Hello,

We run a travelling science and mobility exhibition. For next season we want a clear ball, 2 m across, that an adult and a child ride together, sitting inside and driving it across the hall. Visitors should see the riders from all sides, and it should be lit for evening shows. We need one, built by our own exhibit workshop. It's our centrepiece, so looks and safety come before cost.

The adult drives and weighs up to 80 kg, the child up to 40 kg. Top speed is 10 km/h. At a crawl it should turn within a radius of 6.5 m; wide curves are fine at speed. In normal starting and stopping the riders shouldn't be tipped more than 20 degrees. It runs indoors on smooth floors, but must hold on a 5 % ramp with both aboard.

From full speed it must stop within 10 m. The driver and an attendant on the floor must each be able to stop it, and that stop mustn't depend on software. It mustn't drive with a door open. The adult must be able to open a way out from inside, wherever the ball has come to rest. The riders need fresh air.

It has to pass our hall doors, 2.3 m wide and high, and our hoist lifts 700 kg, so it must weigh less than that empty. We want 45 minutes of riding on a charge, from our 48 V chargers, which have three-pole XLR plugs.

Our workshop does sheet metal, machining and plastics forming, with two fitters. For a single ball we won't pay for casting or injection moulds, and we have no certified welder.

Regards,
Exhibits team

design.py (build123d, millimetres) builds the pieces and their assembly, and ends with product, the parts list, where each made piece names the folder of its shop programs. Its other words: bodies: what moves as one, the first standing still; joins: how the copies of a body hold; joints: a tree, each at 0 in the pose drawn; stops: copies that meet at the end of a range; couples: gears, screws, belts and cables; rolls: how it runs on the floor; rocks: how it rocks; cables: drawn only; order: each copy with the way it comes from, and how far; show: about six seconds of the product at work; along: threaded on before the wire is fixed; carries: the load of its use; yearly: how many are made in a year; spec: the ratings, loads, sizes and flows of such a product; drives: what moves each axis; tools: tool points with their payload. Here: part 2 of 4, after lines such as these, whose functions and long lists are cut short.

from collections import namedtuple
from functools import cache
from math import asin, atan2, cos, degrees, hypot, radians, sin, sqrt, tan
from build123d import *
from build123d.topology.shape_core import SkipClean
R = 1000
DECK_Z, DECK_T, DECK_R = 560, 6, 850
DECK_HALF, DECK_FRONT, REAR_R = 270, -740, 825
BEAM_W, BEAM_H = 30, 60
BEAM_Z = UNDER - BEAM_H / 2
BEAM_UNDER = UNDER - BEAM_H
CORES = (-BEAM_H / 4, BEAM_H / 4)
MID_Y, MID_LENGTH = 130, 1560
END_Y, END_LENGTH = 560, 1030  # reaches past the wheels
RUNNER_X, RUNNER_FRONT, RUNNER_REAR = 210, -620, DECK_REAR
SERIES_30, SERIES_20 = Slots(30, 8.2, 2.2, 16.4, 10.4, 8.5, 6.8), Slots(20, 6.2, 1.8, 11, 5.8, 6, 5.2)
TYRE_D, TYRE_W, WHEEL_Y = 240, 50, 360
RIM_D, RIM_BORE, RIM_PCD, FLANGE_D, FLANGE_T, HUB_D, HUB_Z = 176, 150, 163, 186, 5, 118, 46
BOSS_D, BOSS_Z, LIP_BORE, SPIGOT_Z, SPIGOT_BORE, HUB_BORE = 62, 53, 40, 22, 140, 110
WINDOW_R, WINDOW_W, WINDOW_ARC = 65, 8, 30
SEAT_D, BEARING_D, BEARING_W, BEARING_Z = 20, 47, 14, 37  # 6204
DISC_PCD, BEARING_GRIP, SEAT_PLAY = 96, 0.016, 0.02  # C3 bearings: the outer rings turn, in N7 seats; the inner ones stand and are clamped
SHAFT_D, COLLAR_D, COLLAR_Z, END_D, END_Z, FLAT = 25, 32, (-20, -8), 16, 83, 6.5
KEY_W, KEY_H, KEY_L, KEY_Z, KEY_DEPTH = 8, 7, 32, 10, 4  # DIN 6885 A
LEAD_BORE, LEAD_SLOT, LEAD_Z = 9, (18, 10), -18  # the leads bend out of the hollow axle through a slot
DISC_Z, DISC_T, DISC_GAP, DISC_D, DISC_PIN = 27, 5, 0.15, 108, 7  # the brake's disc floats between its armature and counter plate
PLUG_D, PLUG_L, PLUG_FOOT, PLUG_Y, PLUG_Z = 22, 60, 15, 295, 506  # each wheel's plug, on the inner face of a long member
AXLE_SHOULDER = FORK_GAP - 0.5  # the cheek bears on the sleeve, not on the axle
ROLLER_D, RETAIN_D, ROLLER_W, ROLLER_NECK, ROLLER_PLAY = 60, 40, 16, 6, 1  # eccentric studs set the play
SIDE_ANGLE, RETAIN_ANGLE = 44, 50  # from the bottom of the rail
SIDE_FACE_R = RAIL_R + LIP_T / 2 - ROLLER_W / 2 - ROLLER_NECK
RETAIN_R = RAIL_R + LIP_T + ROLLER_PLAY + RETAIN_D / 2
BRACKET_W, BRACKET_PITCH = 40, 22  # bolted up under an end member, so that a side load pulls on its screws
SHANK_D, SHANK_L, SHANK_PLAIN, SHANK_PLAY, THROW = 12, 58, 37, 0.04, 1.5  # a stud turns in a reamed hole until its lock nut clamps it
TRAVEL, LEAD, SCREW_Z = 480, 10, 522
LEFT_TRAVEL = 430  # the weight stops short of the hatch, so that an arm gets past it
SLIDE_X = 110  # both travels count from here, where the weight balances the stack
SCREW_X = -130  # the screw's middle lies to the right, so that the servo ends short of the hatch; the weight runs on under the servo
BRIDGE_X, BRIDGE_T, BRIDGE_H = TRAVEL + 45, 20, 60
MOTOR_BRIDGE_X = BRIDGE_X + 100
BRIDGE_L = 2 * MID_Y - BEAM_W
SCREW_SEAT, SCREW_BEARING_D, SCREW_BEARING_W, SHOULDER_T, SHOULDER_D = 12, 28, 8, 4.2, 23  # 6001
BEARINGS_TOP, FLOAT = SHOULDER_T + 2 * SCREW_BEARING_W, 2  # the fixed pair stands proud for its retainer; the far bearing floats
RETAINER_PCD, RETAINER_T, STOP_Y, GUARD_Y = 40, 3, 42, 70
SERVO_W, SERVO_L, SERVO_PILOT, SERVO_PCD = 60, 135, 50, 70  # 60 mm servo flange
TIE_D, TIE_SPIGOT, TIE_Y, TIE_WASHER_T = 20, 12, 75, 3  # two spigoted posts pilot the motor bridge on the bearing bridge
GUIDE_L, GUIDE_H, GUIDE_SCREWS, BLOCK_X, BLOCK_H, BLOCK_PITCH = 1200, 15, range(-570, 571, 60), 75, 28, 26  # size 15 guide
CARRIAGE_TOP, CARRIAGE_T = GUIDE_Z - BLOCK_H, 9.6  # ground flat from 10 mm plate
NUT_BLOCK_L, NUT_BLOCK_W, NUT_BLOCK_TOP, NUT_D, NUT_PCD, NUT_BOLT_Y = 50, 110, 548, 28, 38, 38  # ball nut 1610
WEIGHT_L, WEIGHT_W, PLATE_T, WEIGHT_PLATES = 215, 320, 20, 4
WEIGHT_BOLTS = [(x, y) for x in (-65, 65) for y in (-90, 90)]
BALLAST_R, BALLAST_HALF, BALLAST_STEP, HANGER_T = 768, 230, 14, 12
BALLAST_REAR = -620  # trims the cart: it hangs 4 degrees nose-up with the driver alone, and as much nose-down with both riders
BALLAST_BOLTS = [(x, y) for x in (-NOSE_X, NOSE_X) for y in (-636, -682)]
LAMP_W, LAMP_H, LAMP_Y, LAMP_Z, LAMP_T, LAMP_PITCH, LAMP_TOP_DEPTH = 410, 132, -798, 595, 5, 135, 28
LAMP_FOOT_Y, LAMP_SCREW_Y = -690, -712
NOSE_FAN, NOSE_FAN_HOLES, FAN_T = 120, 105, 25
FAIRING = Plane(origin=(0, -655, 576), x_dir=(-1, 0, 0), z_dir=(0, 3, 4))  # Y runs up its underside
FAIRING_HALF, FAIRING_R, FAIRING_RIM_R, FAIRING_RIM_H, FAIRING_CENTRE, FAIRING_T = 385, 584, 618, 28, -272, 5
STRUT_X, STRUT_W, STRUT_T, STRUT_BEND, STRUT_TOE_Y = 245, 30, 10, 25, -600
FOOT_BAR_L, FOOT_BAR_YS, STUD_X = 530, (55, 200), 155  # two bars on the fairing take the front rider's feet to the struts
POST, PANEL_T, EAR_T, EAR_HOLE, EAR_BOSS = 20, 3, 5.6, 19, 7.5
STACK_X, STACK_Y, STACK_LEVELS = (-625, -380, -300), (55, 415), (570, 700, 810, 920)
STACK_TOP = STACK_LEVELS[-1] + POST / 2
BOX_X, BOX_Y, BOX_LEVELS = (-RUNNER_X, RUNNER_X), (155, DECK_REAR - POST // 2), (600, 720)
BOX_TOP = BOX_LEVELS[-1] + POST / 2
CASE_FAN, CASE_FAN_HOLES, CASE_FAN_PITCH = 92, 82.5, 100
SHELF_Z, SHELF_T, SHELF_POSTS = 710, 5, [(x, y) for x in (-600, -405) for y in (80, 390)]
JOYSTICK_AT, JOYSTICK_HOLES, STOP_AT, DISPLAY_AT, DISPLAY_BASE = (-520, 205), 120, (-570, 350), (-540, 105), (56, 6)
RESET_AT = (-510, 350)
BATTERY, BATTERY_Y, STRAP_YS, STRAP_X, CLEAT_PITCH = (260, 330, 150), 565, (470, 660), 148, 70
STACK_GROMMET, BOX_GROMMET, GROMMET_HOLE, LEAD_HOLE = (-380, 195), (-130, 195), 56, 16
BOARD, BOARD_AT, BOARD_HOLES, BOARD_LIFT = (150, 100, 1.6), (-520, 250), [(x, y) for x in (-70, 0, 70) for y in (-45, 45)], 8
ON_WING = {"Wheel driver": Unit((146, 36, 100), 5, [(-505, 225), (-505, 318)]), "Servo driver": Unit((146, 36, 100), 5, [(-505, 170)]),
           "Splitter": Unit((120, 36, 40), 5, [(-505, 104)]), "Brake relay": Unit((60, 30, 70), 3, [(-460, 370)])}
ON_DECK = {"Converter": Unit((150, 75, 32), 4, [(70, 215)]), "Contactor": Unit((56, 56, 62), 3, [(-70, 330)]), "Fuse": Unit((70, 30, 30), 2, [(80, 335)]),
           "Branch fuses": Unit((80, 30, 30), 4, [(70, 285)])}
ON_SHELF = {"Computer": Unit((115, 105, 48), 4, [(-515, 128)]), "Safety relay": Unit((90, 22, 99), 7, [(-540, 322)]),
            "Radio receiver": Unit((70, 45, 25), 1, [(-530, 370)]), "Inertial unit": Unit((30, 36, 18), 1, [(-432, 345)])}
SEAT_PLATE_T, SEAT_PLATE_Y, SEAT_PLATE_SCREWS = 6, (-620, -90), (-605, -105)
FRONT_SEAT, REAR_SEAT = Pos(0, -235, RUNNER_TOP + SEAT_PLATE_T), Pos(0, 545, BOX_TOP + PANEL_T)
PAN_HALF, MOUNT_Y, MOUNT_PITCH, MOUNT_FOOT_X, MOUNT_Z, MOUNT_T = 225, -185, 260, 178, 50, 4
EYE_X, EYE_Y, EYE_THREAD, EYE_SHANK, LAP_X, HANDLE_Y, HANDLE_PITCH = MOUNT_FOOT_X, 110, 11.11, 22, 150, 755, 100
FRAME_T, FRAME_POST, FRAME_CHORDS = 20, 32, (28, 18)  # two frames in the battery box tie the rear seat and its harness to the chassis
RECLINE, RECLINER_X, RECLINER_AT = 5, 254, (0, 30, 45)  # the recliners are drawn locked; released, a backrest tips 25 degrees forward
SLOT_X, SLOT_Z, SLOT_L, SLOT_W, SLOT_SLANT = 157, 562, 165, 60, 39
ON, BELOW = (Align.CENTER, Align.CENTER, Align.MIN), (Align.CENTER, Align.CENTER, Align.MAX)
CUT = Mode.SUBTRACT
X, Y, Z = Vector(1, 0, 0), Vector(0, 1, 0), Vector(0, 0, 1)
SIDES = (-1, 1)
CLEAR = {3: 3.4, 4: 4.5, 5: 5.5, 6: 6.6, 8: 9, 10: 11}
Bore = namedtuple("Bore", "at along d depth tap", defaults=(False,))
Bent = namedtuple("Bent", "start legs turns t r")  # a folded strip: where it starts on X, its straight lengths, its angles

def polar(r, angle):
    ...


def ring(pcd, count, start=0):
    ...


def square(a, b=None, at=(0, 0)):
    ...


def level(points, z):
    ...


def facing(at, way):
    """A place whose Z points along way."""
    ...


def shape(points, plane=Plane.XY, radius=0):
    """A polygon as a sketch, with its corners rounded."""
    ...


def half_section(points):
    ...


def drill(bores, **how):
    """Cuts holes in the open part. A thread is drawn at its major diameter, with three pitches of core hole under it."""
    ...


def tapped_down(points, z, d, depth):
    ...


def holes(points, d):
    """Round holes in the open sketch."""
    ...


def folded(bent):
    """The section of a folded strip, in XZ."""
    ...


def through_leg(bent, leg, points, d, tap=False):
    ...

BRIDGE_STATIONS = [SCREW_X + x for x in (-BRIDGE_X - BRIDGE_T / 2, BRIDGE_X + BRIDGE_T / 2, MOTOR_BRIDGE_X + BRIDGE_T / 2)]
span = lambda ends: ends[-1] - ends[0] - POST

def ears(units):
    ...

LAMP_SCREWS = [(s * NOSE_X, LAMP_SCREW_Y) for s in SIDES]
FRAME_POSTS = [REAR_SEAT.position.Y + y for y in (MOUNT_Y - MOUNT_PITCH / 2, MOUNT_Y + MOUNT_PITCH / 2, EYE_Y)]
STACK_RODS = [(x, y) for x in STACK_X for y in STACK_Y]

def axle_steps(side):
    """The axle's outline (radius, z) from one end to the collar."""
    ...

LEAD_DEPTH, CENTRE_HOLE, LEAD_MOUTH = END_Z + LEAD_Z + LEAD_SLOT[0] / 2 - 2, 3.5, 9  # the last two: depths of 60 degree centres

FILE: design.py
@cache
def make_axle():
    with BuildPart() as part:
        revolve(half_section([(0, LEAD_MOUTH - END_Z), (LEAD_MOUTH * tan(radians(30)), -END_Z), *axle_steps(-1), *axle_steps(1)[::-1],
                              (CENTRE_HOLE * tan(radians(30)), END_Z), (0, END_Z - CENTRE_HOLE)]), Axis.Z)
        with Locations(*[(FLAT + 5, 0, s * (AXLE_SHOULDER + 20)) for s in SIDES]):
            Box(10, 20, 40, mode=CUT)
        with BuildSketch(Plane.YZ.offset(SHAFT_D / 2 - KEY_DEPTH)):
            with Locations((0, KEY_Z)):
                SlotOverall(KEY_L, KEY_W, rotation=90)
        extrude(amount=KEY_H, mode=CUT)
        with BuildSketch(Plane.YZ.offset(-LEAD_BORE / 2 - 0.5)), Locations((0, LEAD_Z)):
            SlotOverall(*LEAD_SLOT, rotation=90)
        extrude(amount=COLLAR_D, mode=CUT)
        drill([Bore((0, 0, -END_Z), Z, LEAD_BORE, LEAD_DEPTH)])
    return part.part


@cache
def make_key():
    with BuildPart() as part:
        with BuildSketch(Plane.YZ):
            SlotOverall(KEY_L, KEY_W, rotation=90)
        extrude(amount=KEY_H)
    return part.part


def keyed_ring(points):
    with BuildPart() as part:
        revolve(half_section(points), Axis.Z)
        with Locations((SHAFT_D / 2, 0, 0)):
            Box(6.6, KEY_W, 100, mode=CUT)
    return part.part


@cache
def make_stator():
    bore = SHAFT_D / 2
    with BuildPart() as part:
        add(keyed_ring([(bore, -8), (22, -8), (22, -3), (46, -3), (46, -15), (49, -15), (49, -20), (62, -20), (62, -15), (65.5, -15),
                        (65.5, 15), (62, 15), (62, 20), (49, 20), (49, 15), (46, 15), (46, 3), (22, 3), (22, 8), (bore, 8)]))
        with PolarLocations(34, 6):
            Hole(7)
        with PolarLocations(60, 27):
            Box(14, 2.5, 42, mode=CUT)
    return part.part


@cache
def make_magnet_ring():
    with BuildPart() as part:
        Cylinder(RIM_BORE / 2 - 0.03, 30)
        Hole(66.2)
        with PolarLocations(66, 30):
            Box(6, 1.5, 30, mode=CUT)
    return part.part


@cache
def make_brake_body():
    """Magnet, armature and counter plate, one unit whose gap its maker sets."""
    bore, far = SHAFT_D / 2, DISC_Z + DISC_T
    return keyed_ring([(bore, 8), (45, 8), (45, 23), (43, 23), (43, DISC_Z), (24, DISC_Z), (24, far), (43, far), (43, far + 3), (14, far + 3), (14, BEARING_Z), (bore, BEARING_Z)])


DISC_SCREWS = ring(DISC_PCD, 3)


def hub_disc(inside, low, high, hole):
    with BuildPart() as part:
        revolve(half_section([(inside, low), (DISC_D / 2, low), (DISC_D / 2, high), (inside, high)]), Axis.Z)
        with Locations(*DISC_SCREWS):
            Hole(hole / 2, BEARING_Z)
    return part.part


def make_brake_disc():
    return hub_disc(26, DISC_Z + DISC_GAP, DISC_Z + DISC_T - DISC_GAP, DISC_PIN + 0.1)


def make_brake_carrier():
    """It is screwed into the hub cover, and the disc slides on its three pins."""
    with BuildPart() as part:
        add(hub_disc(44, BEARING_Z - 3.5, BEARING_Z, 4))
        with Locations(*level(DISC_SCREWS, BEARING_Z)):
            Cylinder(DISC_PIN / 2, BEARING_Z - DISC_Z + 1.5, align=BELOW)
            Hole(2)
    return part.part


def make_encoder_ring():
    return hub_disc(25, 29, BEARING_Z, 4)


def make_encoder_head():
    with BuildPart() as part:
        revolve(half_section([(SHAFT_D / 2, -COLLAR_Z[0]), (36, -COLLAR_Z[0]), (36, 28.5), (20, 28.5), (20, 35), (SHAFT_D / 2, 35)]), Axis.Z)
    return part.part


def make_wheel_plug():
    """A mated pair along Z, in a clip whose pad faces X."""
    with BuildPart() as part:
        Cylinder(PLUG_D / 2 - 2, PLUG_L)
        Cylinder(PLUG_D / 2, 24)
        with Locations((PLUG_FOOT, 0)):
            Box(6, 22, 24, align=(Align.MAX, Align.CENTER, Align.CENTER))
    return part.part


RIM_SCREWS = ring(RIM_PCD, 6)
RIM_BORES = [Bore((x, y, s * TYRE_W / 2), Z * -s, 5, 13, True) for s in SIDES for x, y in RIM_SCREWS]


@cache
def make_rim_drum():
    with BuildPart() as part:
        Cylinder(RIM_D / 2, TYRE_W)
        Hole(RIM_BORE / 2)
        chamfer(part.edges().filter_by(GeomType.CIRCLE), 0.5)
        drill(RIM_BORES)
    return part.part


FLANGE_Z = TYRE_W / 2
SPIGOT_R, BEARING_SEAT_R = RIM_BORE / 2 - 0.06, (BEARING_D - BEARING_GRIP) / 2
COVER_OUTSIDE = [(BOSS_D / 2 - 1, BOSS_Z), (BOSS_D / 2, BOSS_Z - 1), (BOSS_D / 2, HUB_Z), (HUB_D / 2 - 3, HUB_Z), (HUB_D / 2, HUB_Z - 3),
                 (HUB_D / 2, FLANGE_Z + FLANGE_T), (FLANGE_D / 2 - 1, FLANGE_Z + FLANGE_T), (FLANGE_D / 2, FLANGE_Z + FLANGE_T - 1)]
COVER_SPIGOT = [(SPIGOT_R - 0.5, SPIGOT_Z), (SPIGOT_R, SPIGOT_Z + 0.5), (SPIGOT_R, FLANGE_Z), (FLANGE_D / 2, FLANGE_Z)]
COVER_INSIDE = [(SPIGOT_BORE / 2, SPIGOT_Z), (SPIGOT_BORE / 2, FLANGE_Z), (HUB_BORE / 2, FLANGE_Z), (HUB_BORE / 2, BEARING_Z), (BEARING_SEAT_R + 0.5, BEARING_Z),
                (BEARING_SEAT_R, BEARING_Z + 0.5), (BEARING_SEAT_R, BEARING_Z + BEARING_W), (LIP_BORE / 2, BEARING_Z + BEARING_W), (LIP_BORE / 2, BOSS_Z)]
WINDOW_STARTS = [60 * k + 30 - WINDOW_ARC / 2 for k in range(6)]


@cache
def make_hub_cover():
    with BuildPart() as part:
        revolve(half_section([*COVER_OUTSIDE, *COVER_SPIGOT[::-1], *COVER_INSIDE]), Axis.Z)
        with BuildSketch():
            for a in WINDOW_STARTS:
                SlotArc(Edge.make_circle(WINDOW_R, start_angle=a, end_angle=a + WINDOW_ARC), WINDOW_W)
            with Locations(*RIM_SCREWS):
                Circle(CLEAR[5] / 2)
            with Locations(*DISC_SCREWS):
                Circle(CLEAR[4] / 2)
        extrude(amount=BOSS_Z, mode=CUT)
    return part.part


@cache
def make_tyre():
    with BuildPart() as part:
        Cylinder(TYRE_D / 2, TYRE_W)
        fillet(part.edges().filter_by(GeomType.CIRCLE), 12)
        Hole(RIM_D / 2)
    return part.part


# ================================================================ guide rollers
def on_rail(r, angle, along=0):
    """A point (y, z) near the rear foot of a rail, moved along its tangent."""
    (down, back), (ty, tz) = polar(r, angle), polar(along, angle)
    return back + ty, R - down + tz


SIDE_STUD, RETAIN_STUD = on_rail(SIDE_FACE_R, SIDE_ANGLE), on_rail(RETAIN_R, RETAIN_ANGLE)
SIDE_WAY = Vector(sin(radians(SIDE_ANGLE)), -cos(radians(SIDE_ANGLE)))
END_FACE = END_Y + BEAM_W / 2
BRACKET_BORES = [Bore((END_Y, BEAM_UNDER, s * BRACKET_PITCH / 2), -Y, 8, 18, True) for s in SIDES]
SHANK_BORES = [Bore((*on_rail(SIDE_FACE_R, SIDE_ANGLE, -THROW), 0), -SIDE_WAY, SHANK_D, BRACKET_W),
               Bore((*on_rail(RETAIN_R, RETAIN_ANGLE, -THROW), BRACKET_W / 2), -Z, SHANK_D, BRACKET_W)]


@cache
def make_roller_bracket():
    """Drawn in the cart's Y and Z, as X and Y."""
    throat = on_rail(SIDE_FACE_R, SIDE_ANGLE, 36)
    nut_seat = [on_rail(SIDE_FACE_R - BRACKET_W, SIDE_ANGLE, along) for along in (14, -16)]
    with BuildPart() as part:
        with BuildSketch() as sketch:
            Polygon((END_Y - 20, BEAM_UNDER), *nut_seat, on_rail(SIDE_FACE_R, SIDE_ANGLE, -16), throat,
                    on_rail(RETAIN_R + 15, RETAIN_ANGLE, -15), on_rail(RETAIN_R + 15, RETAIN_ANGLE, 15), (END_Y + 30, BEAM_UNDER), align=None)
            fillet([sketch.vertices().sort_by_distance((*inside, 0))[0] for inside in (throat, nut_seat[0])], 9)
        extrude(amount=BRACKET_W / 2, both=True)
        drill(BRACKET_BORES + SHANK_BORES)
    return part.part


@cache
def make_roller_stud():
    """Z is the roller's axis. The shank stands off it by the throw, and has a hexagon socket in its end."""
    top = ROLLER_NECK + ROLLER_W
    with BuildPart() as part:
        revolve(half_section([(0, 0), (9, 0), (9, ROLLER_NECK + 1.9), (12, ROLLER_NECK + 1.9), (12, ROLLER_NECK + 3.9), (8, ROLLER_NECK + 3.9),
                              (8, top - 3.9), (12, top - 3.9), (12, top - 1.9), (0, top - 1.9)]), Axis.Z)
        with BuildSketch():
            RegularPolygon(9.5, 6, major_radius=False)
        extrude(amount=ROLLER_NECK - 1)
        with Locations((-THROW, 0, 0)):
            Cylinder((SHANK_D - SHANK_PLAY) / 2, SHANK_PLAIN, align=BELOW)
        with Locations((-THROW, 0, -SHANK_PLAIN)):
            Cylinder(SHANK_D / 2, SHANK_L - SHANK_PLAIN, align=BELOW)
        chamfer(part.edges().sort_by(Axis.Z)[0], 1)
        with BuildSketch(Plane.XY.offset(-SHANK_L)), Locations((-THROW, 0)):
            RegularPolygon(3, 6, major_radius=False)
        extrude(amount=6, mode=CUT)
    return part.part


def make_roller(d):
    half = [(8.03, 4), (13, 4), (13, ROLLER_W / 2), (d / 2 - 1.5, ROLLER_W / 2), (d / 2, ROLLER_W / 2 - 1.5)]
    with BuildPart() as part:
        revolve(half_section(half + [(r, -z) for r, z in half[::-1]]), Axis.Z)
    return part.part


# ================================================================ moving weight
BRIDGE_EDGE_BORES = [Bore((s * BRIDGE_L / 2, BEAM_Z + z - SCREW_Z, BRIDGE_T / 2), X * -s, 8, 20, True) for s in SIDES for z in CORES]
BRIDGE_EDGE_BORES += [Bore((s * GUARD_Y, -BRIDGE_H / 2, BRIDGE_T / 2), Y, 5, 10, True) for s in SIDES]
RETAINER_SCREWS, SERVO_SCREWS = ring(RETAINER_PCD, 4, 45), ring(SERVO_PCD, 4, 45)
NUT_SCREWS = [polar(NUT_PCD / 2, a + turn) for a in (-45, 0, 45) for turn in (0, 180)]  # DIN 69051 flange
BEARING_BRIDGE_BORES = tapped_down(RETAINER_SCREWS, BRIDGE_T, 4, 10) + tapped_down([(-STOP_Y, 0)], BRIDGE_T, 6, BRIDGE_T)
MOTOR_BRIDGE_BORES = tapped_down(SERVO_SCREWS, BRIDGE_T, 5, BRIDGE_T)
TIES = [(s * TIE_Y, 0) for s in SIDES]
TIE_BORES = [Bore((x, y, BRIDGE_T), -Z, TIE_SPIGOT, BRIDGE_T) for x, y in TIES]
SWITCH_D, SWITCH_PITCH, SWITCH_L = 12, 1, 55


@cache
def make_bearing_bridge():
    """Z is the ball screw, pointing away from the carriage; Y points up."""
    with BuildPart() as part:
        Box(BRIDGE_L, BRIDGE_H, BRIDGE_T, align=ON)
        with Locations((0, 0, BRIDGE_T)):
            CounterBoreHole(SHOULDER_D / 2, SCREW_BEARING_D / 2, BRIDGE_T - SHOULDER_T)
        chamfer(part.faces().sort_by(Axis.Z)[-1].edges().filter_by(GeomType.CIRCLE), 0.3)
        with Locations((STOP_Y, 0)):
            Hole(SWITCH_D / 2)
        drill(BEARING_BRIDGE_BORES + BRIDGE_EDGE_BORES + TIE_BORES)
    return part.part


def make_motor_bridge():
    with BuildPart() as part:
        Box(BRIDGE_L, BRIDGE_H, BRIDGE_T, align=ON)
        Hole(SERVO_PILOT / 2)
        chamfer(part.faces().sort_by(Axis.Z)[-1].edges().filter_by(GeomType.CIRCLE), 0.3)
        drill(MOTOR_BRIDGE_BORES + BRIDGE_EDGE_BORES + TIE_BORES)
    return part.part


TIE_HALF = (MOTOR_BRIDGE_X - BRIDGE_X - BRIDGE_T) / 2
TIE_END = TIE_HALF + BRIDGE_T - 1
TIE_OUTLINE = [(TIE_SPIGOT / 2 - 0.51, TIE_END), (TIE_SPIGOT / 2 - 0.01, TIE_END - 0.5), (TIE_SPIGOT / 2 - 0.01, TIE_HALF), (TIE_D / 2, TIE_HALF)]
TIE_THREADS = [Bore((0, 0, s * TIE_END), Z * -s, 6, 16, True) for s in SIDES]


def make_bridge_post():
    with BuildPart() as part:
        revolve(half_section([(0, TIE_END), *TIE_OUTLINE, *[(r, -z) for r, z in TIE_OUTLINE[::-1]], (0, -TIE_END)]), Axis.Z)
        drill(TIE_THREADS)
    return part.part


def make_bearing_retainer():
    with BuildPart() as part:
        with BuildSketch():
            RectangleRounded(42, 42, 6)
            holes([(0, 0)], SHOULDER_D + 1)
            holes(RETAINER_SCREWS, CLEAR[4])
        extrude(amount=RETAINER_T)
    return part.part


SCREW_SHOULDER = BRIDGE_X + SHOULDER_T
SPACER_T, JAM_NUT_H = 8, 6
JAM_NUT_Z = BRIDGE_X + BEARINGS_TOP + SPACER_T
SCREW_THREAD = (JAM_NUT_Z - 2, JAM_NUT_Z + 2 * JAM_NUT_H + 2)
COUPLING_Z, COUPLING_L, SET_SCREW_Y = MOTOR_BRIDGE_X - 33, 35, 14.5
SET_SCREWS = ((6, 10), (COUPLING_L - 6, 8))  # where on the coupling, and how long


def make_ball_screw():
    seat, tight, far = SCREW_SEAT / 2, SCREW_SEAT / 2 + 0.005, -SCREW_SHOULDER - FLOAT
    with BuildPart() as part:
        revolve(half_section([(0, far - 11), (tight - 0.5, far - 11), (tight, far - 10.5), (tight, far), (8, far), (8, SCREW_SHOULDER),
                              (seat, SCREW_SHOULDER), (seat, SCREW_THREAD[1]), (5, SCREW_THREAD[1]), (5, COUPLING_Z + 14), (0, COUPLING_Z + 14)]), Axis.Z)
        with Locations((0, SET_SCREW_Y - SET_SCREWS[0][1] + 2, COUPLING_Z + 7)):
            Box(10, 4, 14, mode=CUT)
    return part.part


def make_ball_nut():
    with BuildPart() as part:
        revolve(half_section([(8.03, -47), (NUT_D / 2 - 0.02, -47), (NUT_D / 2 - 0.02, 0), (24, 0), (24, 10), (8.03, 10)]), Axis.Z)
        Box(60, 40, 120, mode=Mode.INTERSECT)
        with Locations(*NUT_SCREWS):
            Hole(CLEAR[5] / 2)
    return part.part


NUT_BLOCK_FOOT = CARRIAGE_TOP - SCREW_Z
STOP_POSTS = [(s * STOP_Y, 0) for s in SIDES]  # the first meets the left buffer, and the left limit switch sees the second
STOP_POST_D, STOP_POST_L, STOP_POST_SUNK = 25, TRAVEL - LEFT_TRAVEL, 6.5
NUT_BLOCK_FACE_BORES = tapped_down(NUT_SCREWS, NUT_BLOCK_L / 2, 5, 13) + tapped_down(STOP_POSTS, NUT_BLOCK_L / 2, 6, 13)
NUT_BLOCK_FOOT_BORES = [Bore((s * NUT_BOLT_Y, NUT_BLOCK_FOOT, 0), Y, 8, 18, True) for s in SIDES]


def make_nut_block():
    with BuildPart() as part:
        with Locations((0, NUT_BLOCK_FOOT)):
            Box(NUT_BLOCK_W, NUT_BLOCK_TOP - CARRIAGE_TOP, NUT_BLOCK_L, align=(Align.CENTER, Align.MIN, Align.CENTER))
        Hole(NUT_D / 2)
        chamfer(part.faces().sort_by(Axis.Z)[-1].edges().filter_by(GeomType.CIRCLE), 0.3)
        drill(NUT_BLOCK_FACE_BORES + NUT_BLOCK_FOOT_BORES)
    return part.part


def make_stop_post():
    """Its screw's head fills the counterbore, so that the limit switch sees a whole face."""
    with BuildPart() as part:
        Cylinder(STOP_POST_D / 2, STOP_POST_L, align=ON)
        with Locations((0, 0, STOP_POST_L)):
            CounterBoreHole(CLEAR[6] / 2, 5.5, STOP_POST_SUNK)
    return part.part


def make_coupling():
    with BuildPart() as part:
        revolve(half_section([(5, 0), (15, 0), (15, 11), (13.5, 11), (13.5, 24), (15, 24), (15, COUPLING_L), (7, COUPLING_L), (7, 18), (5, 18)]), Axis.Z)
        drill([Bore((0, 0, z), Y, 5, 15) for z, _ in SET_SCREWS])
    return part.part


def make_servo_case():
    with BuildPart() as part:
        with BuildSketch():
            RectangleRounded(SERVO_W, SERVO_W, 3)
            holes(SERVO_SCREWS, CLEAR[5])
        extrude(amount=7)
        with BuildSketch(Plane.XY.offset(7)):
            Rectangle(SERVO_W, SERVO_W)
            with Locations(*square(SERVO_W)):
                Rectangle(21, 21, mode=CUT)
        extrude(amount=SERVO_L - 7)
        Cylinder(SERVO_PILOT / 2 - 0.02, 3, align=BELOW)
        with Locations((SERVO_W / 2, 0, SERVO_L - 25)):
            Box(24, 22, 30)
        drill([Bore((0, 0, -3), Z, 14.06, 100), Bore((0, 0, 20), Z, 30, 60)])
    return part.part


def make_servo_shaft():
    with BuildPart() as part:
        revolve(half_section([(0, -30), (7, -30), (7, 20.1), (14.5, 20.1), (14.5, 79.9), (7, 79.9), (7, 95), (0, 95)]), Axis.Z)
        with Locations((0, SET_SCREW_Y - SET_SCREWS[1][1] + 2, -20)):
            Box(14, 4, 20, mode=CUT)
    return part.part


def guide_section(play=0):
    flank = [(7.5, 0), (7.5, 5), (5.5, 7), (5.5, 9), (7.5, 11), (7.5, GUIDE_H + play)]
    return shape([(-u - play, v) for u, v in flank] + [(u + play, v) for u, v in flank[::-1]], Plane.YZ)


@cache
def make_guide_rail():
    with BuildPart() as part:
        extrude(guide_section(), GUIDE_L / 2, both=True)
        with Locations(*[(x, 0, GUIDE_H) for x in GUIDE_SCREWS]):
            CounterBoreHole(CLEAR[4] / 2, 3.75, 5.3)
    return part.part


@cache
def make_guide_block():
    with BuildPart() as part:
        with Locations((0, 0, BLOCK_H)):
            Box(61, 34, BLOCK_H - 4.3, align=BELOW)
        extrude(guide_section(0.03), 40, both=True, mode=CUT)
        drill([Bore((x, y, BLOCK_H), -Z, 4, 5) for x, y in square(BLOCK_PITCH)])
    return part.part


NUT_BAR, NUT_BAR_X = (GUIDE_L / 2 - 30, 14, 4), GUIDE_L / 4  # two to a guide rail
NUT_BAR_BORES = tapped_down([(x - NUT_BAR_X, 0) for x in GUIDE_SCREWS if x > 0], NUT_BAR[2], 4, NUT_BAR[2])


@cache
def make_nut_bar():
    with BuildPart() as part:
        Box(*NUT_BAR, align=ON)
        drill(NUT_BAR_BORES)
    return part.part


BLOCKS = square(2 * BLOCK_X, 2 * MID_Y)
BLOCK_SCREWS = [p for at in BLOCKS for p in square(BLOCK_PITCH, at=at)]
NUT_X = SCREW_X - SLIDE_X
NUT_BOLTS = [(NUT_X, s * NUT_BOLT_Y) for s in SIDES]
CARRIAGE_BORES = tapped_down(WEIGHT_BOLTS, CARRIAGE_T, 10, CARRIAGE_T) + [Bore((x, y, CARRIAGE_T), -Z, CLEAR[4], CARRIAGE_T) for x, y in BLOCK_SCREWS]
CARRIAGE_BORES += [Bore((x, y, CARRIAGE_T), -Z, CLEAR[8], CARRIAGE_T) for x, y in NUT_BOLTS]


def make_carriage():
    """The weight hangs under the four guide blocks; a tapered arm reaches out to the nut block."""
    half = [(BLOCK_X + 32, MID_Y + 23), (-BLOCK_X - 32, MID_Y + 23), (NUT_X - NUT_BLOCK_L / 2, NUT_BLOCK_W / 2 + 5)]
    with BuildPart() as part:
        with BuildSketch() as sketch:
            Polygon(*half, *[(x, -y) for x, y in half[::-1]], align=None)
            fillet(sketch.vertices(), 8)
        extrude(amount=CARRIAGE_T)
        drill(CARRIAGE_BORES)
    return part.part


WEIGHT_BORES = [Bore((x, y, PLATE_T), -Z, CLEAR[10], PLATE_T) for x, y in WEIGHT_BOLTS + BLOCK_SCREWS]  # for its bolts, and for the heads of the guide blocks' screws


@cache
def make_weight_plate():
    with BuildPart() as part:
        with BuildSketch():
            RectangleRounded(WEIGHT_L, WEIGHT_W, 12)
        extrude(amount=PLATE_T)
        drill(WEIGHT_BORES)
    return part.part


BUFFER_L = BRIDGE_X - TRAVEL - NUT_BLOCK_L / 2


@cache
def make_buffer():
    with BuildPart() as part:
        Cylinder(12.5, BUFFER_L, align=ON)
        Cylinder(3, 16, align=BELOW)
    return part.part


@cache
def make_limit_switch():
    with BuildPart() as part:
        Cylinder(SWITCH_D / 2 - 1, 6, align=ON)
        with Locations((0, 0, 6)):
            Cylinder(SWITCH_D / 2, SWITCH_L - 6, align=ON)
    return part.part


GUARD_Z = SCREW_Z - BRIDGE_H / 2 - PANEL_T
GUARD_SCREWS = [(x, s * GUARD_Y) for x in BRIDGE_STATIONS[1:] for s in SIDES]
GUARD_LEAD = (BRIDGE_STATIONS[2] - 35, STOP_Y)


def make_coupling_guard():
    """Shuts the room between two bridges from below."""
    with BuildPart() as part:
        with BuildSketch():
            with Locations((sum(BRIDGE_STATIONS[1:]) / 2, 0)):
                RectangleRounded(MOTOR_BRIDGE_X - BRIDGE_X + BRIDGE_T, BRIDGE_L - 10, 4)
            holes(GUARD_SCREWS, CLEAR[5])
            holes([GUARD_LEAD], LEAD_HOLE)
        extrude(amount=PANEL_T)
    return part.part


# ================================================================ nose
BALLAST_BORES = [Bore((x, y, PLATE_T), -Z, CLEAR[8], PLATE_T) for x, y in BALLAST_BOLTS]


def ballast_plate(level):
    """Each plate steps back from the one above it, to follow the shell."""
    with BuildPart() as part:
        with BuildSketch() as sketch:
            Circle(BALLAST_R - BALLAST_STEP * level)
            with Locations((0, BALLAST_REAR)):
                Rectangle(2 * BALLAST_HALF - BALLAST_STEP * level, R, align=(Align.CENTER, Align.MAX), mode=Mode.INTERSECT)
            fillet(sketch.vertices(), 8)
        extrude(amount=PLATE_T)
        drill(BALLAST_BORES)
    return part.part


def make_ballast_plate_a():
    return ballast_plate(0)


def make_ballast_plate_b():
    return ballast_plate(1)


def make_ballast_plate_c():
    return ballast_plate(2)


def make_ballast_plate_d():
    return ballast_plate(3)


def make_ballast_plate_e():
    return ballast_plate(4)


def make_ballast_hanger():
    with BuildPart() as part:
        with BuildSketch():
            with Locations((0, BALLAST_REAR)):
                RectangleRounded(2 * BALLAST_HALF, 110, 8, align=(Align.CENTER, Align.MAX))
            holes(BALLAST_BOLTS, HANGER_T)
        extrude(amount=HANGER_T)
    return part.part

FAIRING_SLOPE = atan2(FAIRING_RIM_H, FAIRING_RIM_R - FAIRING_R)
FAIRING_INSIDE = [(0, FAIRING_T), (FAIRING_R - FAIRING_T * tan(FAIRING_SLOPE / 2), FAIRING_T), (FAIRING_RIM_R - FAIRING_T / sin(FAIRING_SLOPE), FAIRING_RIM_H)]
FAIRING_HOLES, FAIRING_STUDS = ([(s * x, y) for s in SIDES for y in FOOT_BAR_YS] for x in (STRUT_X, STUD_X))
FAIRING_BORES = [Bore((x, y, FAIRING_T), -Z, CLEAR[8], FAIRING_T) for x, y in FAIRING_HOLES + FAIRING_STUDS]
FAIRING_BLEND = 12


def make_fairing():
    """A slanted dish whose rim follows the shell."""
    with BuildPart() as part:
        with BuildSketch(Plane.XZ.offset(-FAIRING_CENTRE)) as sketch:
            Polygon((0, 0), (FAIRING_R, 0), (FAIRING_RIM_R, FAIRING_RIM_H), *FAIRING_INSIDE[::-1], align=None)
            fillet(sketch.vertices().group_by(Axis.Y)[0].sort_by(Axis.X)[-1], FAIRING_BLEND + FAIRING_T)
            fillet(sketch.vertices().sort_by_distance((*FAIRING_INSIDE[1], 0))[0], FAIRING_BLEND)
        revolve(axis=Axis((0, FAIRING_CENTRE, 0), Z), revolution_arc=180)
        Box(2 * FAIRING_HALF, R, 100, align=(Align.CENTER, Align.MIN, Align.CENTER), mode=Mode.INTERSECT)
        drill(FAIRING_BORES)
    return part.part


STRUT_TURN = degrees(atan2(FAIRING.y_dir.Z, -FAIRING.y_dir.Y))
STRUT_BACK = (FAIRING.origin.Z - DECK_Z - STRUT_T) / sin(radians(STRUT_TURN))  # from the fairing's edge back to the strut's corner
STRUT_SETBACK = STRUT_BEND * tan(radians(STRUT_TURN / 2))
STRUT_CORNER = -END_Y - FAIRING.origin.Y - STRUT_BACK * cos(radians(STRUT_TURN))
STRUT = Bent(-14, (14 + STRUT_CORNER - STRUT_SETBACK, FOOT_BAR_YS[-1] + 30), (STRUT_TURN,), STRUT_T, STRUT_BEND)
STRUT_BORES = through_leg(STRUT, 1, [(y + STRUT_BACK - STRUT_SETBACK, 0) for y in FOOT_BAR_YS], 8, True)
STRUT_BORES += through_leg(STRUT, 0, [(14, 0)], CLEAR[8]) + through_leg(STRUT, 0, [(14 - END_Y - STRUT_TOE_Y, 0)], CLEAR[6])


@cache
def make_fairing_strut():
    with BuildPart() as part:
        extrude(folded(STRUT), STRUT_W / 2, both=True)
        drill(STRUT_BORES)
    return part.part


LAMP_CELLS = [(k * LAMP_PITCH, 0) for k in (-1, 0, 1)]
LAMP_FAN_SCREWS = [p for at in LAMP_CELLS for p in square(NOSE_FAN_HOLES, at=at)]
LAMP_BOTTOM, LAMP_INNER_W, LAMP_BACK = LAMP_Z - LAMP_H / 2, LAMP_W - 2 * LAMP_T, LAMP_Y + LAMP_T


def make_lamp_front():
    with BuildPart() as part:
        with BuildSketch():
            Rectangle(LAMP_W, LAMP_H)
            with Locations(*LAMP_CELLS):
                RegularPolygon(54, 8, major_radius=False, rotation=22.5, mode=CUT)
            holes(LAMP_FAN_SCREWS, CLEAR[4])
        extrude(amount=LAMP_T)
    return part.part


@cache
def make_lamp_side():
    """Drawn in the cart's Y and Z, as X and Y."""
    top = LAMP_BOTTOM + LAMP_H
    with BuildPart() as part:
        extrude(shape([(LAMP_BACK, LAMP_BOTTOM), (DECK_FRONT, LAMP_BOTTOM), (DECK_FRONT, DECK_Z), (LAMP_FOOT_Y, DECK_Z), (LAMP_FOOT_Y, DECK_Z + 25),
                       (LAMP_Y + LAMP_TOP_DEPTH, top), (LAMP_BACK, top)]), LAMP_T)
    return part.part


def lamp_plate(length, width, screws=()):
    with BuildPart() as part:
        with BuildSketch():
            Rectangle(length, width, align=(Align.CENTER, Align.MIN))
            if screws:
                holes(screws, CLEAR[6])
        extrude(amount=LAMP_T)
    return part.part


def make_lamp_top():
    return lamp_plate(LAMP_INNER_W, LAMP_TOP_DEPTH - LAMP_T)


def make_lamp_bottom():
    return lamp_plate(LAMP_INNER_W, DECK_FRONT - LAMP_BACK)


@cache
def make_lamp_divider():
    return lamp_plate(LAMP_H - 2 * LAMP_T, LAMP_TOP_DEPTH - LAMP_T)


def make_lamp_foot():
    return lamp_plate(LAMP_INNER_W, LAMP_FOOT_Y - DECK_FRONT, [(x, y - DECK_FRONT) for x, y in LAMP_SCREWS])


def fan(size, pitch):
    """Its guard and its screws are on the side z = 0 and z = FAN_T alike."""
    with BuildPart() as part:
        with BuildSketch():
            RectangleRounded(size, size, 6)
            Circle(size / 2 - 2.5, mode=CUT)
            Circle(size / 5)
            holes(square(pitch), 4)
        extrude(amount=FAN_T)
        for z in (0, FAN_T - 2):
            with BuildSketch(Plane.XY.offset(z)):
                for r in range(int(size / 2) - 8, int(size / 5) + 3, -7):
                    Circle(r)
                    Circle(r - 1.6, mode=CUT)
                for turn in (0, 90):
                    Rectangle(size - 2, 5, rotation=turn)
            extrude(amount=2)
        with Locations((0, 0, FAN_T / 2)), PolarLocations(size * 0.31, 7):
            Box(size * 0.27, size * 0.18, 1.5, rotation=(35, 0, 0))
    return part.part


def make_nose_fan():
    return fan(NOSE_FAN, NOSE_FAN_HOLES)


def make_case_fan():
    return fan(CASE_FAN, CASE_FAN_HOLES)


def make_ring_lamp():
    with BuildPart() as part:
        revolve(half_section([(28, 0), (48, 0), (48, 4), (45, 6), (31, 6), (28, 4)]), Axis.Z)
    return part.part


# ================================================================ cases
def corner(levels, through=False):
    """A corner block: pegs go into the rails' cores, and each ear keys into a rail and a post and takes a panel screw."""
    h = POST / 2
    with BuildPart() as part:
        Box(POST, POST, POST)
        for way in (X, Y, -X)[:2 + through]:
            with Locations(facing(way * h, way)):
                Cylinder(SERIES_20.core / 2 - 0.2, 10, align=ON)
        for way in (X, Y):
            for up in levels:
                with BuildSketch(Plane(origin=(0, 0, 0), x_dir=way, z_dir=way.cross(Z * up))):
                    Polygon((h, 6), (34, 6), (34, 12), (12, 34), (6, 34), (6, h), (h, h), align=None)
                extrude(amount=EAR_T / 2, both=True)
                with Locations(facing((way + Z * up) * EAR_HOLE, X + Y - way)):
                    Cylinder(3.5, EAR_BOSS, align=ON)
                    Cylinder(1.15, 2 * EAR_BOSS, mode=CUT)
        Hole(CLEAR[5] / 2)
    return part.part


def make_end_corner():
    return corner((1,))


def make_middle_corner():
    return corner(SIDES)


def make_step_corner():
    return corner(SIDES, through=True)


def panel_screws(width, height):
    return square(width + POST - 2 * EAR_HOLE, height + POST - 2 * EAR_HOLE)


def panel(width, height):
    """The sketch of a panel for an opening of this size."""
    with BuildSketch() as sketch:
        RectangleRounded(width - 1, height - 1, 2)
        holes(panel_screws(width, height), 3.2)
    return sketch.sketch


def plain_panel(width, height):
    with BuildPart() as part:
        extrude(panel(width, height), PANEL_T)
    return part.part


LOW_TIER, HIGH_TIER, BOX_TIER = span(STACK_LEVELS[:2]), span(STACK_LEVELS[2:]), span(BOX_LEVELS)
CASE_FANS = [(k * CASE_FAN_PITCH, 0) for k in (-1, 0, 1)]
CASE_FAN_SCREWS = [p for at in CASE_FANS for p in square(CASE_FAN_HOLES, at=at)]
ISOLATOR_AT, ISOLATOR_PITCH = (-110, 0), 50
ISOLATOR_SCREWS = [(ISOLATOR_AT[0] + s * ISOLATOR_PITCH / 2, 0) for s in SIDES]
CHARGE_AT, CHARGE_HOLES, CHARGE_DEPTH, CHARGE_CUTOUT = (110, 0), [(-9.5, 12), (9.5, -12)], 25, 24  # XLR D flange
CHARGE_SCREWS = [(CHARGE_AT[0] + x, y) for x, y in CHARGE_HOLES]
CHARGE_BORES = [Bore((x, y, PANEL_T), -Z, 3.2, PANEL_T) for x, y in CHARGE_SCREWS]


def make_low_panel():
    """It is notched for the nut under a step corner"""
    with BuildPart() as part:
        with BuildSketch():
            add(panel(span(STACK_X), LOW_TIER))
            with Locations((STACK_X[1] - (STACK_X[0] + STACK_X[2]) / 2, LOW_TIER / 2)):
                RectangleRounded(12, 15, 2, mode=CUT)
        extrude(amount=PANEL_T)
    return part.part


def make_short_panel():
    return plain_panel(span(STACK_X[:2]), HIGH_TIER)


def make_long_panel():
    return plain_panel(span(STACK_Y), HIGH_TIER)


def make_box_side_panel():
    return plain_panel(span(BOX_Y), BOX_TIER)


def make_box_rear_panel():
    return plain_panel(span(BOX_X), BOX_TIER)


def make_box_front_panel():
    with BuildPart() as part:
        with BuildSketch():
            add(panel(span(BOX_X), BOX_TIER))
            holes([ISOLATOR_AT], 32)
            holes(ISOLATOR_SCREWS, CLEAR[4])
            holes([CHARGE_AT], CHARGE_CUTOUT)
        extrude(amount=PANEL_T)
        drill(CHARGE_BORES)
    return part.part


def make_fan_panel():
    with BuildPart() as part:
        with BuildSketch():
            add(panel(span(STACK_Y), LOW_TIER))
            holes(CASE_FANS, CASE_FAN - 6)
            holes(CASE_FAN_SCREWS, CLEAR[4])
        extrude(amount=PANEL_T)
    return part.part


def make_vent_panel():
    with BuildPart() as part:
        with BuildSketch():
            add(panel(span(STACK_Y), LOW_TIER))
            with GridLocations(14, 1, 20, 1):
                SlotOverall(80, 6, rotation=90, mode=CUT)
        extrude(amount=PANEL_T)
    return part.part


def cover_plate(xs, ys, margin=POST / 2):
    """The sketch of a plate that reaches a margin past two X and two Y."""
    return shape([(xs[0] - margin, ys[0] - margin), (xs[1] + margin, ys[0] - margin), (xs[1] + margin, ys[1] + margin), (xs[0] - margin, ys[1] + margin)], radius=3)


JOYSTICK_SCREWS = square(JOYSTICK_HOLES, at=JOYSTICK_AT)
DISPLAY_ARM = Bent(0, (41, 130), (70,), 4, 4)
ARM_FOOT, ARM_HEAD = [(12, -11), (12, 11)], [(92, 0), (118, 0)]
ARM_PLACE = Plane(origin=(*DISPLAY_AT, STACK_TOP + PANEL_T), x_dir=-Y, z_dir=Z)
ARM_SCREWS = [tuple(ARM_PLACE.from_local_coords(p))[:2] for p in ARM_FOOT]
DISPLAY_LEAD = (DISPLAY_AT[0] + 45, DISPLAY_AT[1] - 15)


def make_stack_lid():
    with BuildPart() as part:
        with BuildSketch():
            add(cover_plate(STACK_X[:2], STACK_Y))
            holes(STACK_RODS[:4], CLEAR[5])
            holes(JOYSTICK_SCREWS + ARM_SCREWS, CLEAR[4])
            holes([JOYSTICK_AT, DISPLAY_LEAD], LEAD_HOLE)
            holes([STOP_AT, RESET_AT], 22.5)  # 22 mm panel switches
        extrude(amount=PANEL_T)
    return part.part


def make_step_lid():
    with BuildPart() as part:
        with BuildSketch():
            add(cover_plate((STACK_X[1] + POST + 0.5, STACK_X[2]), STACK_Y))
            holes(STACK_RODS[4:], CLEAR[5])
        extrude(amount=PANEL_T)
    return part.part


BOARD_SCREWS = [(BOARD_AT[0] + x, BOARD_AT[1] + y) for x, y in BOARD_HOLES]
SHELF_BORES = tapped_down(ears(ON_SHELF), SHELF_T, 4, SHELF_T) + tapped_down(BOARD_SCREWS, SHELF_T, 3, SHELF_T)
SHELF_NOTCH = (-405, 235)


def make_shelf():
    with BuildPart() as part:
        with BuildSketch():
            add(cover_plate(STACK_X[:2], STACK_Y, -13))
            holes(SHELF_POSTS, CLEAR[5])
            with Locations(SHELF_NOTCH):
                RectangleRounded(50, 130, 8, mode=CUT)
        extrude(amount=SHELF_T)
        drill(SHELF_BORES)
    return part.part


def make_display_arm():
    with BuildPart() as part:
        extrude(folded(DISPLAY_ARM), 20, both=True)
        drill(through_leg(DISPLAY_ARM, 0, ARM_FOOT, CLEAR[4]) + through_leg(DISPLAY_ARM, 1, ARM_HEAD, CLEAR[4]))
    return part.part


def make_display_base():
    with BuildPart() as part:
        Cylinder(DISPLAY_BASE[0] / 2, DISPLAY_BASE[1], align=ON)
        chamfer(part.edges().sort_by(Axis.Z)[0], 2)
        with Locations(*[(s * 13, 0) for s in SIDES]):
            Hole(CLEAR[4] / 2)
    return part.part


def make_display():
    """Its back is z = 0, and its long side lies along Y."""
    with BuildPart() as part:
        with BuildSketch():
            RectangleRounded(95, 200, 12)
        extrude(amount=32)
        fillet(part.edges().group_by(Axis.Z)[0], 8)
        with Locations((0, 0, 32)):
            Box(78, 170, 2, mode=CUT)
        drill([Bore((s * 13, 0, 0), Z, 4, 8) for s in SIDES])
    return part.part


def make_joystick_base():
    with BuildPart() as part:
        with BuildSketch():
            RectangleRounded(170, 170, 40)
        extrude(amount=24)
        chamfer(part.edges().group_by(Axis.Z)[-1], 3)
        drill([Bore((x, y, 0), Z, 4, 10) for x, y in square(JOYSTICK_HOLES)])
    return part.part


def make_joystick_grip():
    with BuildPart() as part:
        revolve(half_section([(0, 0), (40, 0), (38, 8), (28, 12), (26, 20), (14, 26), (14, 34), (36, 38), (36, 42), (0, 42)]), Axis.Z)
        for z, y, a, b in ((42, 4, 17, 21), (70, 2, 21, 27), (105, -4, 17, 22), (130, -10, 20, 25), (150, -14, 29, 33), (170, -18, 25, 29)):
            with BuildSketch(Plane.XY.offset(z)), Locations((0, y)):
                Ellipse(a, b)
        loft()
    return part.part


def panel_button(head):
    with BuildPart() as part:
        revolve(half_section([(0, -45), (9, -45), (9, -14), (11, -14), (11, 0), (15, 0), *head]), Axis.Z)
    return part.part


def make_stop_button():
    return panel_button([(15, 10), (10, 10), (10, 18), (20, 18), (20, 26), (14, 31), (0, 32)])


def make_reset_button():
    return panel_button([(15, 10), (12, 10), (12, 9), (0, 9)])


def make_stop_button_nut():
    with BuildPart() as part:
        with BuildSketch():
            RegularPolygon(14, 6, major_radius=False)
            Circle(11, mode=CUT)
        extrude(amount=5)
    return part.part


def make_isolator():
    """The back of its panel is z = 0; its key stands through the panel."""
    with BuildPart() as part:
        Box(64, 50, 8, align=BELOW)
        Cylinder(19, 45, align=BELOW)
        Cylinder(15, 14, align=ON)
        Box(8, 28, 30, align=ON)
        with Locations(*[(0, s * 10, -45) for s in SIDES]):
            Cylinder(4, 14, align=BELOW)
        drill([Bore((s * ISOLATOR_PITCH / 2, 0, 0), -Z, 4, 8) for s in SIDES])
    return part.part


def make_charge_socket():
    """The back of its panel is z = 0."""
    with BuildPart() as part:
        with BuildSketch():
            RectangleRounded(26, 31, 3.5)
        extrude(amount=-5)
        Cylinder(CHARGE_CUTOUT / 2 - 0.2, CHARGE_DEPTH, align=BELOW)
        Cylinder(CHARGE_CUTOUT / 2 - 0.2, PANEL_T, align=ON)
        with Locations((0, 0, PANEL_T)), PolarLocations(4, 3, 30):
            Hole(1.3, 12)
        drill([Bore((x, y, 0), -Z, 3, 5) for x, y in CHARGE_HOLES])
    return part.part


SOCKET_H, POLE_X, POLE_Z = 6, 80, 110


def eared_unit(unit):
    """A cased unit with a mounting ear at each end and its sockets on top."""
    length, width, height = unit.size
    with BuildPart() as part:
        with BuildSketch():
            RectangleRounded(length, width, 3)
        extrude(amount=height)
        with BuildSketch():
            RectangleRounded(length + 24, min(width, 30), 3)
            holes([(s * (length / 2 + 6), 0) for s in SIDES], CLEAR[4])
        extrude(amount=3)
        with Locations((0, 0, height)), GridLocations(length / unit.sockets, 1, unit.sockets, 1):
            Box(0.6 * length / unit.sockets, 16, SOCKET_H, align=ON)
    return part.part


def make_wheel_driver():
    return eared_unit(ON_WING["Wheel driver"])


def make_servo_driver():
    return eared_unit(ON_WING["Servo driver"])


def make_splitter():
    return eared_unit(ON_WING["Splitter"])


def make_brake_relay():
    return eared_unit(ON_WING["Brake relay"])


def make_branch_fuses():
    return eared_unit(ON_DECK["Branch fuses"])


def make_converter():
    return eared_unit(ON_DECK["Converter"])


def make_contactor():
    return eared_unit(ON_DECK["Contactor"])


def make_fuse():
    return eared_unit(ON_DECK["Fuse"])


def make_computer():
    return eared_unit(ON_SHELF["Computer"])


def make_safety_relay():
    return eared_unit(ON_SHELF["Safety relay"])


def make_radio_receiver():
    return eared_unit(ON_SHELF["Radio receiver"])


def make_inertial_unit():
    return eared_unit(ON_SHELF["Inertial unit"])


def make_battery():
    with BuildPart() as part:
        with BuildSketch():
            RectangleRounded(*BATTERY[:2], 8)
        extrude(amount=BATTERY[2])
        chamfer(part.edges().group_by(Axis.Z)[-1], 4)
        with Locations(*[(s * POLE_X, -BATTERY[1] / 2, POLE_Z) for s in SIDES]):
            Box(24, 24, 20)
    return part.part


STRAP_T, STRAP_FOOT = 2, 24
STRAP = Bent(-BATTERY[0] / 2 - 0.5 - 2 * STRAP_T - STRAP_FOOT, (STRAP_FOOT, BATTERY[2] - 3 * STRAP_T, BATTERY[0] + 1 - 2 * STRAP_T, BATTERY[2] - 3 * STRAP_T, STRAP_FOOT),
             (90, -90, -90, 90), STRAP_T, STRAP_T)


def make_battery_strap():
    with BuildPart() as part:
        extrude(folded(STRAP), 15, both=True)
        drill([Bore((s * STRAP_X, 0, STRAP_T), -Z, CLEAR[6], STRAP_T) for s in SIDES])
    return part.part


CLEAT = Bent(-12, (28 - 2 * STRAP_T, 26), (90,), STRAP_T, STRAP_T)


def make_battery_cleat():
    with BuildPart() as part:
        extrude(folded(CLEAT), CLEAT_PITCH / 2 + 15, both=True)
        drill(through_leg(CLEAT, 0, [(12, s * CLEAT_PITCH / 2) for s in SIDES], CLEAR[6]))
    return part.part


def spacer(d, across_flats, length, stud):
    with BuildPart() as part:
        with BuildSketch():
            RegularPolygon(across_flats / 2, 6, major_radius=False)
        extrude(amount=length)
        Cylinder(d / 2, stud, align=BELOW)
        drill([Bore((0, 0, length), -Z, d, 2 * d)])
    return part.part


def make_shelf_spacer():
    return spacer(5, 8, SHELF_Z - DECK_Z, 6)


def make_board_spacer():
    return spacer(3, 5.5, BOARD_LIFT, 5)


def make_controller_board():
    with BuildPart() as part:
        with BuildSketch():
            Rectangle(*BOARD[:2])
            holes(BOARD_HOLES, 3.2)
        extrude(amount=BOARD[2])
    return part.part


# ================================================================ seats: the origin is on the mounting plate, under the recliner
def seat_holes(seat):
    """Where a seat's brackets and its harness eyes go through its plate."""
    y = seat.position.Y
    return square(2 * MOUNT_FOOT_X, MOUNT_PITCH, (0, y + MOUNT_Y)), [(s * EYE_X, y + EYE_Y) for s in SIDES]


PLATE_SCREWS = [(s * RUNNER_X, y) for s in SIDES for y in SEAT_PLATE_SCREWS]
BOX_RODS = [(x, y) for x in BOX_X for y in BOX_Y]
HANDLE_SCREWS = [(s * HANDLE_PITCH / 2, HANDLE_Y - 10) for s in SIDES]
FRAME_BORES = [Bore((y, BOX_TOP, FRAME_T / 2), -Y, d, 26, True) for y, d in zip(FRAME_POSTS, (8, 8, EYE_THREAD))]
FRAME_BORES += [Bore((y, DECK_Z, FRAME_T / 2), Y, 8, FRAME_CHORDS[0], True) for y in (*FRAME_POSTS[::2], END_Y)]


def make_seat_plate():
    with BuildPart() as part:
        with BuildSketch():
            add(cover_plate((-PAN_HALF - 5, PAN_HALF + 5), SEAT_PLATE_Y, 0))
            with Locations((0, FRONT_SEAT.position.Y + MOUNT_Y + 30)):
                RectangleRounded(270, 330, 30, mode=CUT)
            holes(PLATE_SCREWS, CLEAR[6])
            holes(seat_holes(FRONT_SEAT)[0], CLEAR[8])
            holes(seat_holes(FRONT_SEAT)[1], 11.5)  # 7/16-20 UNF harness eyes
        extrude(amount=SEAT_PLATE_T)
    return part.part


def make_box_lid():
    with BuildPart() as part:
        with BuildSketch():
            add(cover_plate(BOX_X, BOX_Y))
            holes(BOX_RODS + HANDLE_SCREWS, CLEAR[5])
            holes(seat_holes(REAR_SEAT)[0], CLEAR[8])
            holes(seat_holes(REAR_SEAT)[1], 11.5)  # 7/16-20 UNF harness eyes
        extrude(amount=PANEL_T)
    return part.part


def make_seat_frame():
    """Drawn in the cart's Y and Z, as X and Y. A post stands under each of the seat's screws and under the harness eye."""
    box = lambda y0, y1, z0, z1, radius: shape([(y0, z0), (y1, z0), (y1, z1), (y0, z1)], radius=radius)
    with BuildPart() as part:
        with BuildSketch():
            add(box(FRAME_POSTS[0] - FRAME_POST / 2, FRAME_POSTS[-1] + FRAME_POST / 2, DECK_Z, BOX_TOP, 3))
            for a, b in zip(FRAME_POSTS, FRAME_POSTS[1:]):
                add(box(a + FRAME_POST / 2, b - FRAME_POST / 2, DECK_Z + FRAME_CHORDS[0], BOX_TOP - FRAME_CHORDS[1], 15), mode=CUT)
        extrude(amount=FRAME_T)
        drill(FRAME_BORES)
    return part.part


MOUNT = Bent(MOUNT_FOOT_X - 14, (PAN_HALF - MOUNT_T - MOUNT_FOOT_X + 14, MOUNT_Z + 10), (90,), MOUNT_T, MOUNT_T)


def make_seat_bracket():
    ys = [s * MOUNT_PITCH / 2 for s in SIDES]
    with BuildPart() as part:
        extrude(folded(MOUNT), MOUNT_PITCH / 2 + 25, both=True)
        drill(through_leg(MOUNT, 0, [(14, y) for y in ys], CLEAR[8]) + through_leg(MOUNT, 1, [(MOUNT_Z - 2 * MOUNT_T, y) for y in ys], CLEAR[8]))
    return part.part


def make_handle():
    half = HANDLE_PITCH / 2
    with BuildPart() as part:
        with BuildLine(Plane.XZ) as path:
            FilletPolyline((-half, 0), (-half, 40), (half, 40), (half, 0), radius=12)
        with BuildSketch(), Locations((-half, 0)):
            Circle(5)
        sweep(path=path.line)
        drill([Bore((s * half, 0, 0), Z, 5, 10) for s in SIDES])
    return part.part


EYE_Z = 24


def make_harness_eye():
    with BuildPart() as part:
        Cylinder(EYE_THREAD / 2, EYE_SHANK, align=BELOW)
        Cylinder(12, 9, align=ON)
        with BuildSketch(Plane.XZ), Locations((0, EYE_Z)):
            Circle(20)
            Circle(12.5, mode=CUT)
        extrude(amount=4, both=True)
    return part.part


def make_harness_nut():
    with BuildPart() as part:
        with BuildSketch():
            RegularPolygon(8.7, 6, major_radius=False)
            Circle(EYE_THREAD / 2, mode=CUT)
        extrude(amount=9)
    return part.part


def bolster_arch(inset=0):
    """The side view of a cushion's bolster."""
    with BuildSketch(Plane.YZ) as sketch:
        with BuildLine():
            arch = Spline((-445 + inset, 110), (-425 + inset, 190 - inset / 2), (-300, 262 - inset), (-178 - inset, 212 - inset / 2), (-128 - inset, 110), tangents=((0, 1), (0.2, -1)))
            Line(arch @ 1, arch @ 0)
        make_face()
    return sketch.sketch


def make_seat_cushion():
    with BuildPart() as part:
        with BuildSketch(Plane.YZ) as sketch:
            Polygon((-485, 110), (-126, 110), (-126, 165), (-360, 190), (-485, 222), align=None)
            fillet(sketch.vertices().group_by(Axis.X)[0], 45)
            fillet(sketch.vertices().filter_by(lambda v: abs(v.X + 360) < 1), 200)
        extrude(amount=215, both=True)
        fillet(part.edges().filter_by(lambda e: abs(e.center().X) > 214 and e.center().Y < -130), 25)
        with Locations(*[(0, y, z) for y, z in ((-375, 196), (-290, 184), (-210, 175.5))]):
            Cylinder(5, 330, rotation=(0, 90, 0), mode=CUT)
        for side in SIDES:
            loft([Pos(side * x, 0, 0) * bolster_arch(inset) for x, inset in ((140, 95), (165, 52), (190, 18), (220, 0), (250, 8))])
    return part.part


SEAT_SCREWS = [(s, MOUNT_Y + t * MOUNT_PITCH / 2) for s in SIDES for t in SIDES]


def make_seat_pan():
    """The pan under the cushion, with its side shields and recliner covers."""
    with BuildPart() as part:
        with BuildSketch(Plane.XY.offset(28)), Locations((0, -185)):
            RectangleRounded(2 * PAN_HALF, 470, 40)
        extrude(amount=82)
        for side in SIDES:
            loft([Pos(side * x, 0, 0) * bolster_arch(inset) for x, inset in ((250, 16), (256, 26), (259, 50))])
            with Locations((side * 238, -281, 91)):
                Box(28, 294, 38)
            with BuildSketch(Plane.YZ.offset(side * RECLINER_X)) as sketch:
                Polygon((-150, 72), (20, 72), (52, 130), (38, 330), (-5, 330), (-25, 190), (-135, 125), align=None)
                fillet(sketch.vertices(), 18)
            extrude(amount=side * 16)
            with Locations((side * 238, -15, 92)):
                Box(36, 60, 36)
        with BuildSketch(Plane.XZ.offset(-26)):
            with Locations((0, 110)):
                Rectangle(2 * PAN_HALF - 30, 32, align=(Align.CENTER, Align.MIN))
            with Locations(*[(s * LAP_X, 126) for s in SIDES]):
                Rectangle(60, 32, mode=CUT)
        extrude(amount=8)
        drill([Bore((s * PAN_HALF, y, MOUNT_Z), X * -s, 8, 16) for s, y in SEAT_SCREWS])
    return part.part


def smooth_rows(rows, count=30):
    """Rows at even steps along the outline, on curves that pass through the given ones and never overshoot them."""
    steps = [hypot(b[0] - a[0], max(abs(v - u) for u, v in zip(a[1:], b[1:]))) for a, b in zip(rows, rows[1:])]
    rates = [[(v - u) / h for u, v in zip(a, b)] for a, b, h in zip(rows, rows[1:], steps)]
    slopes = [rates[0], *([2 * p * q / (p + q) if p * q > 0 else 0 for p, q in zip(a, b)] for a, b in zip(rates, rates[1:])), rates[-1]]
    found = []
    for i in range(count):
        s, k = i * sum(steps) / (count - 1), 0
        while k < len(steps) - 1 and s > steps[k]:
            s, k = s - steps[k], k + 1
        t, h = s / steps[k], steps[k]
        found.append([(1 + 2 * t) * (1 - t) ** 2 * a + t * (1 - t) ** 2 * h * p + t * t * (3 - 2 * t) * b + t * t * (t - 1) * h * q
                      for a, b, p, q in zip(rows[k], rows[k + 1], slopes[k], slopes[k + 1])])
    return found


def back_section(z, flank):
    """A section of a backrest: straight along y = 0, and curved through the flank's points and their mirror images."""
    points = [(x, y, z) for x, y in flank] + [(-x, y, z) for x, y in flank[-2::-1]]
    return Face(Wire([Edge.make_spline(points, parameters=list(range(len(points)))), Edge.make_line(points[-1], points[0])]))


def harness_slots(inset=0):
    with BuildSketch(Plane.XZ) as sketch:
        for side in SIDES:
            with Locations((side * SLOT_X, SLOT_Z)):
                RectangleRounded(SLOT_L - 2 * inset, SLOT_W - 2 * inset, 20 - inset, rotation=-side * SLOT_SLANT)
    return sketch.sketch


def back_pad(rows):
    with BuildPart() as part:
        loft([back_section(z, [(w, 0), (0.985 * w, -0.6 * b), (0.89 * w, -b), (0.72 * w, -(b + c) / 2), (0.55 * w, -c - 0.06 * (b - c)), (0.3 * w, -c), (0, -c)])
              for z, w, b, c, _ in smooth_rows(rows)])
        extrude(harness_slots(), 100, both=True, mode=CUT)
        with Locations(*[(0, y, z) for y, z in ((-56, 245), (-43, 450), (-41.5, 540), (-41.5, 575), (-41.5, 610))]):
            Cylinder(4.5, 140, rotation=(0, 90, 0), mode=CUT)
    return part.part


def back_shell(rows):
    with BuildPart() as part:
        loft([back_section(z, [(w, 0), (0.98 * w, 0.5 * d), (0.86 * w, 0.88 * d), (0.5 * w, 0.98 * d), (0, d)]) for z, w, _, _, d in smooth_rows(rows)])
        extrude(harness_slots(), 100, both=True, mode=CUT)
        with Locations(RECLINER_AT):
            Cylinder(14, 2 * RECLINER_X, rotation=(0, 90, 0))
    return part.part
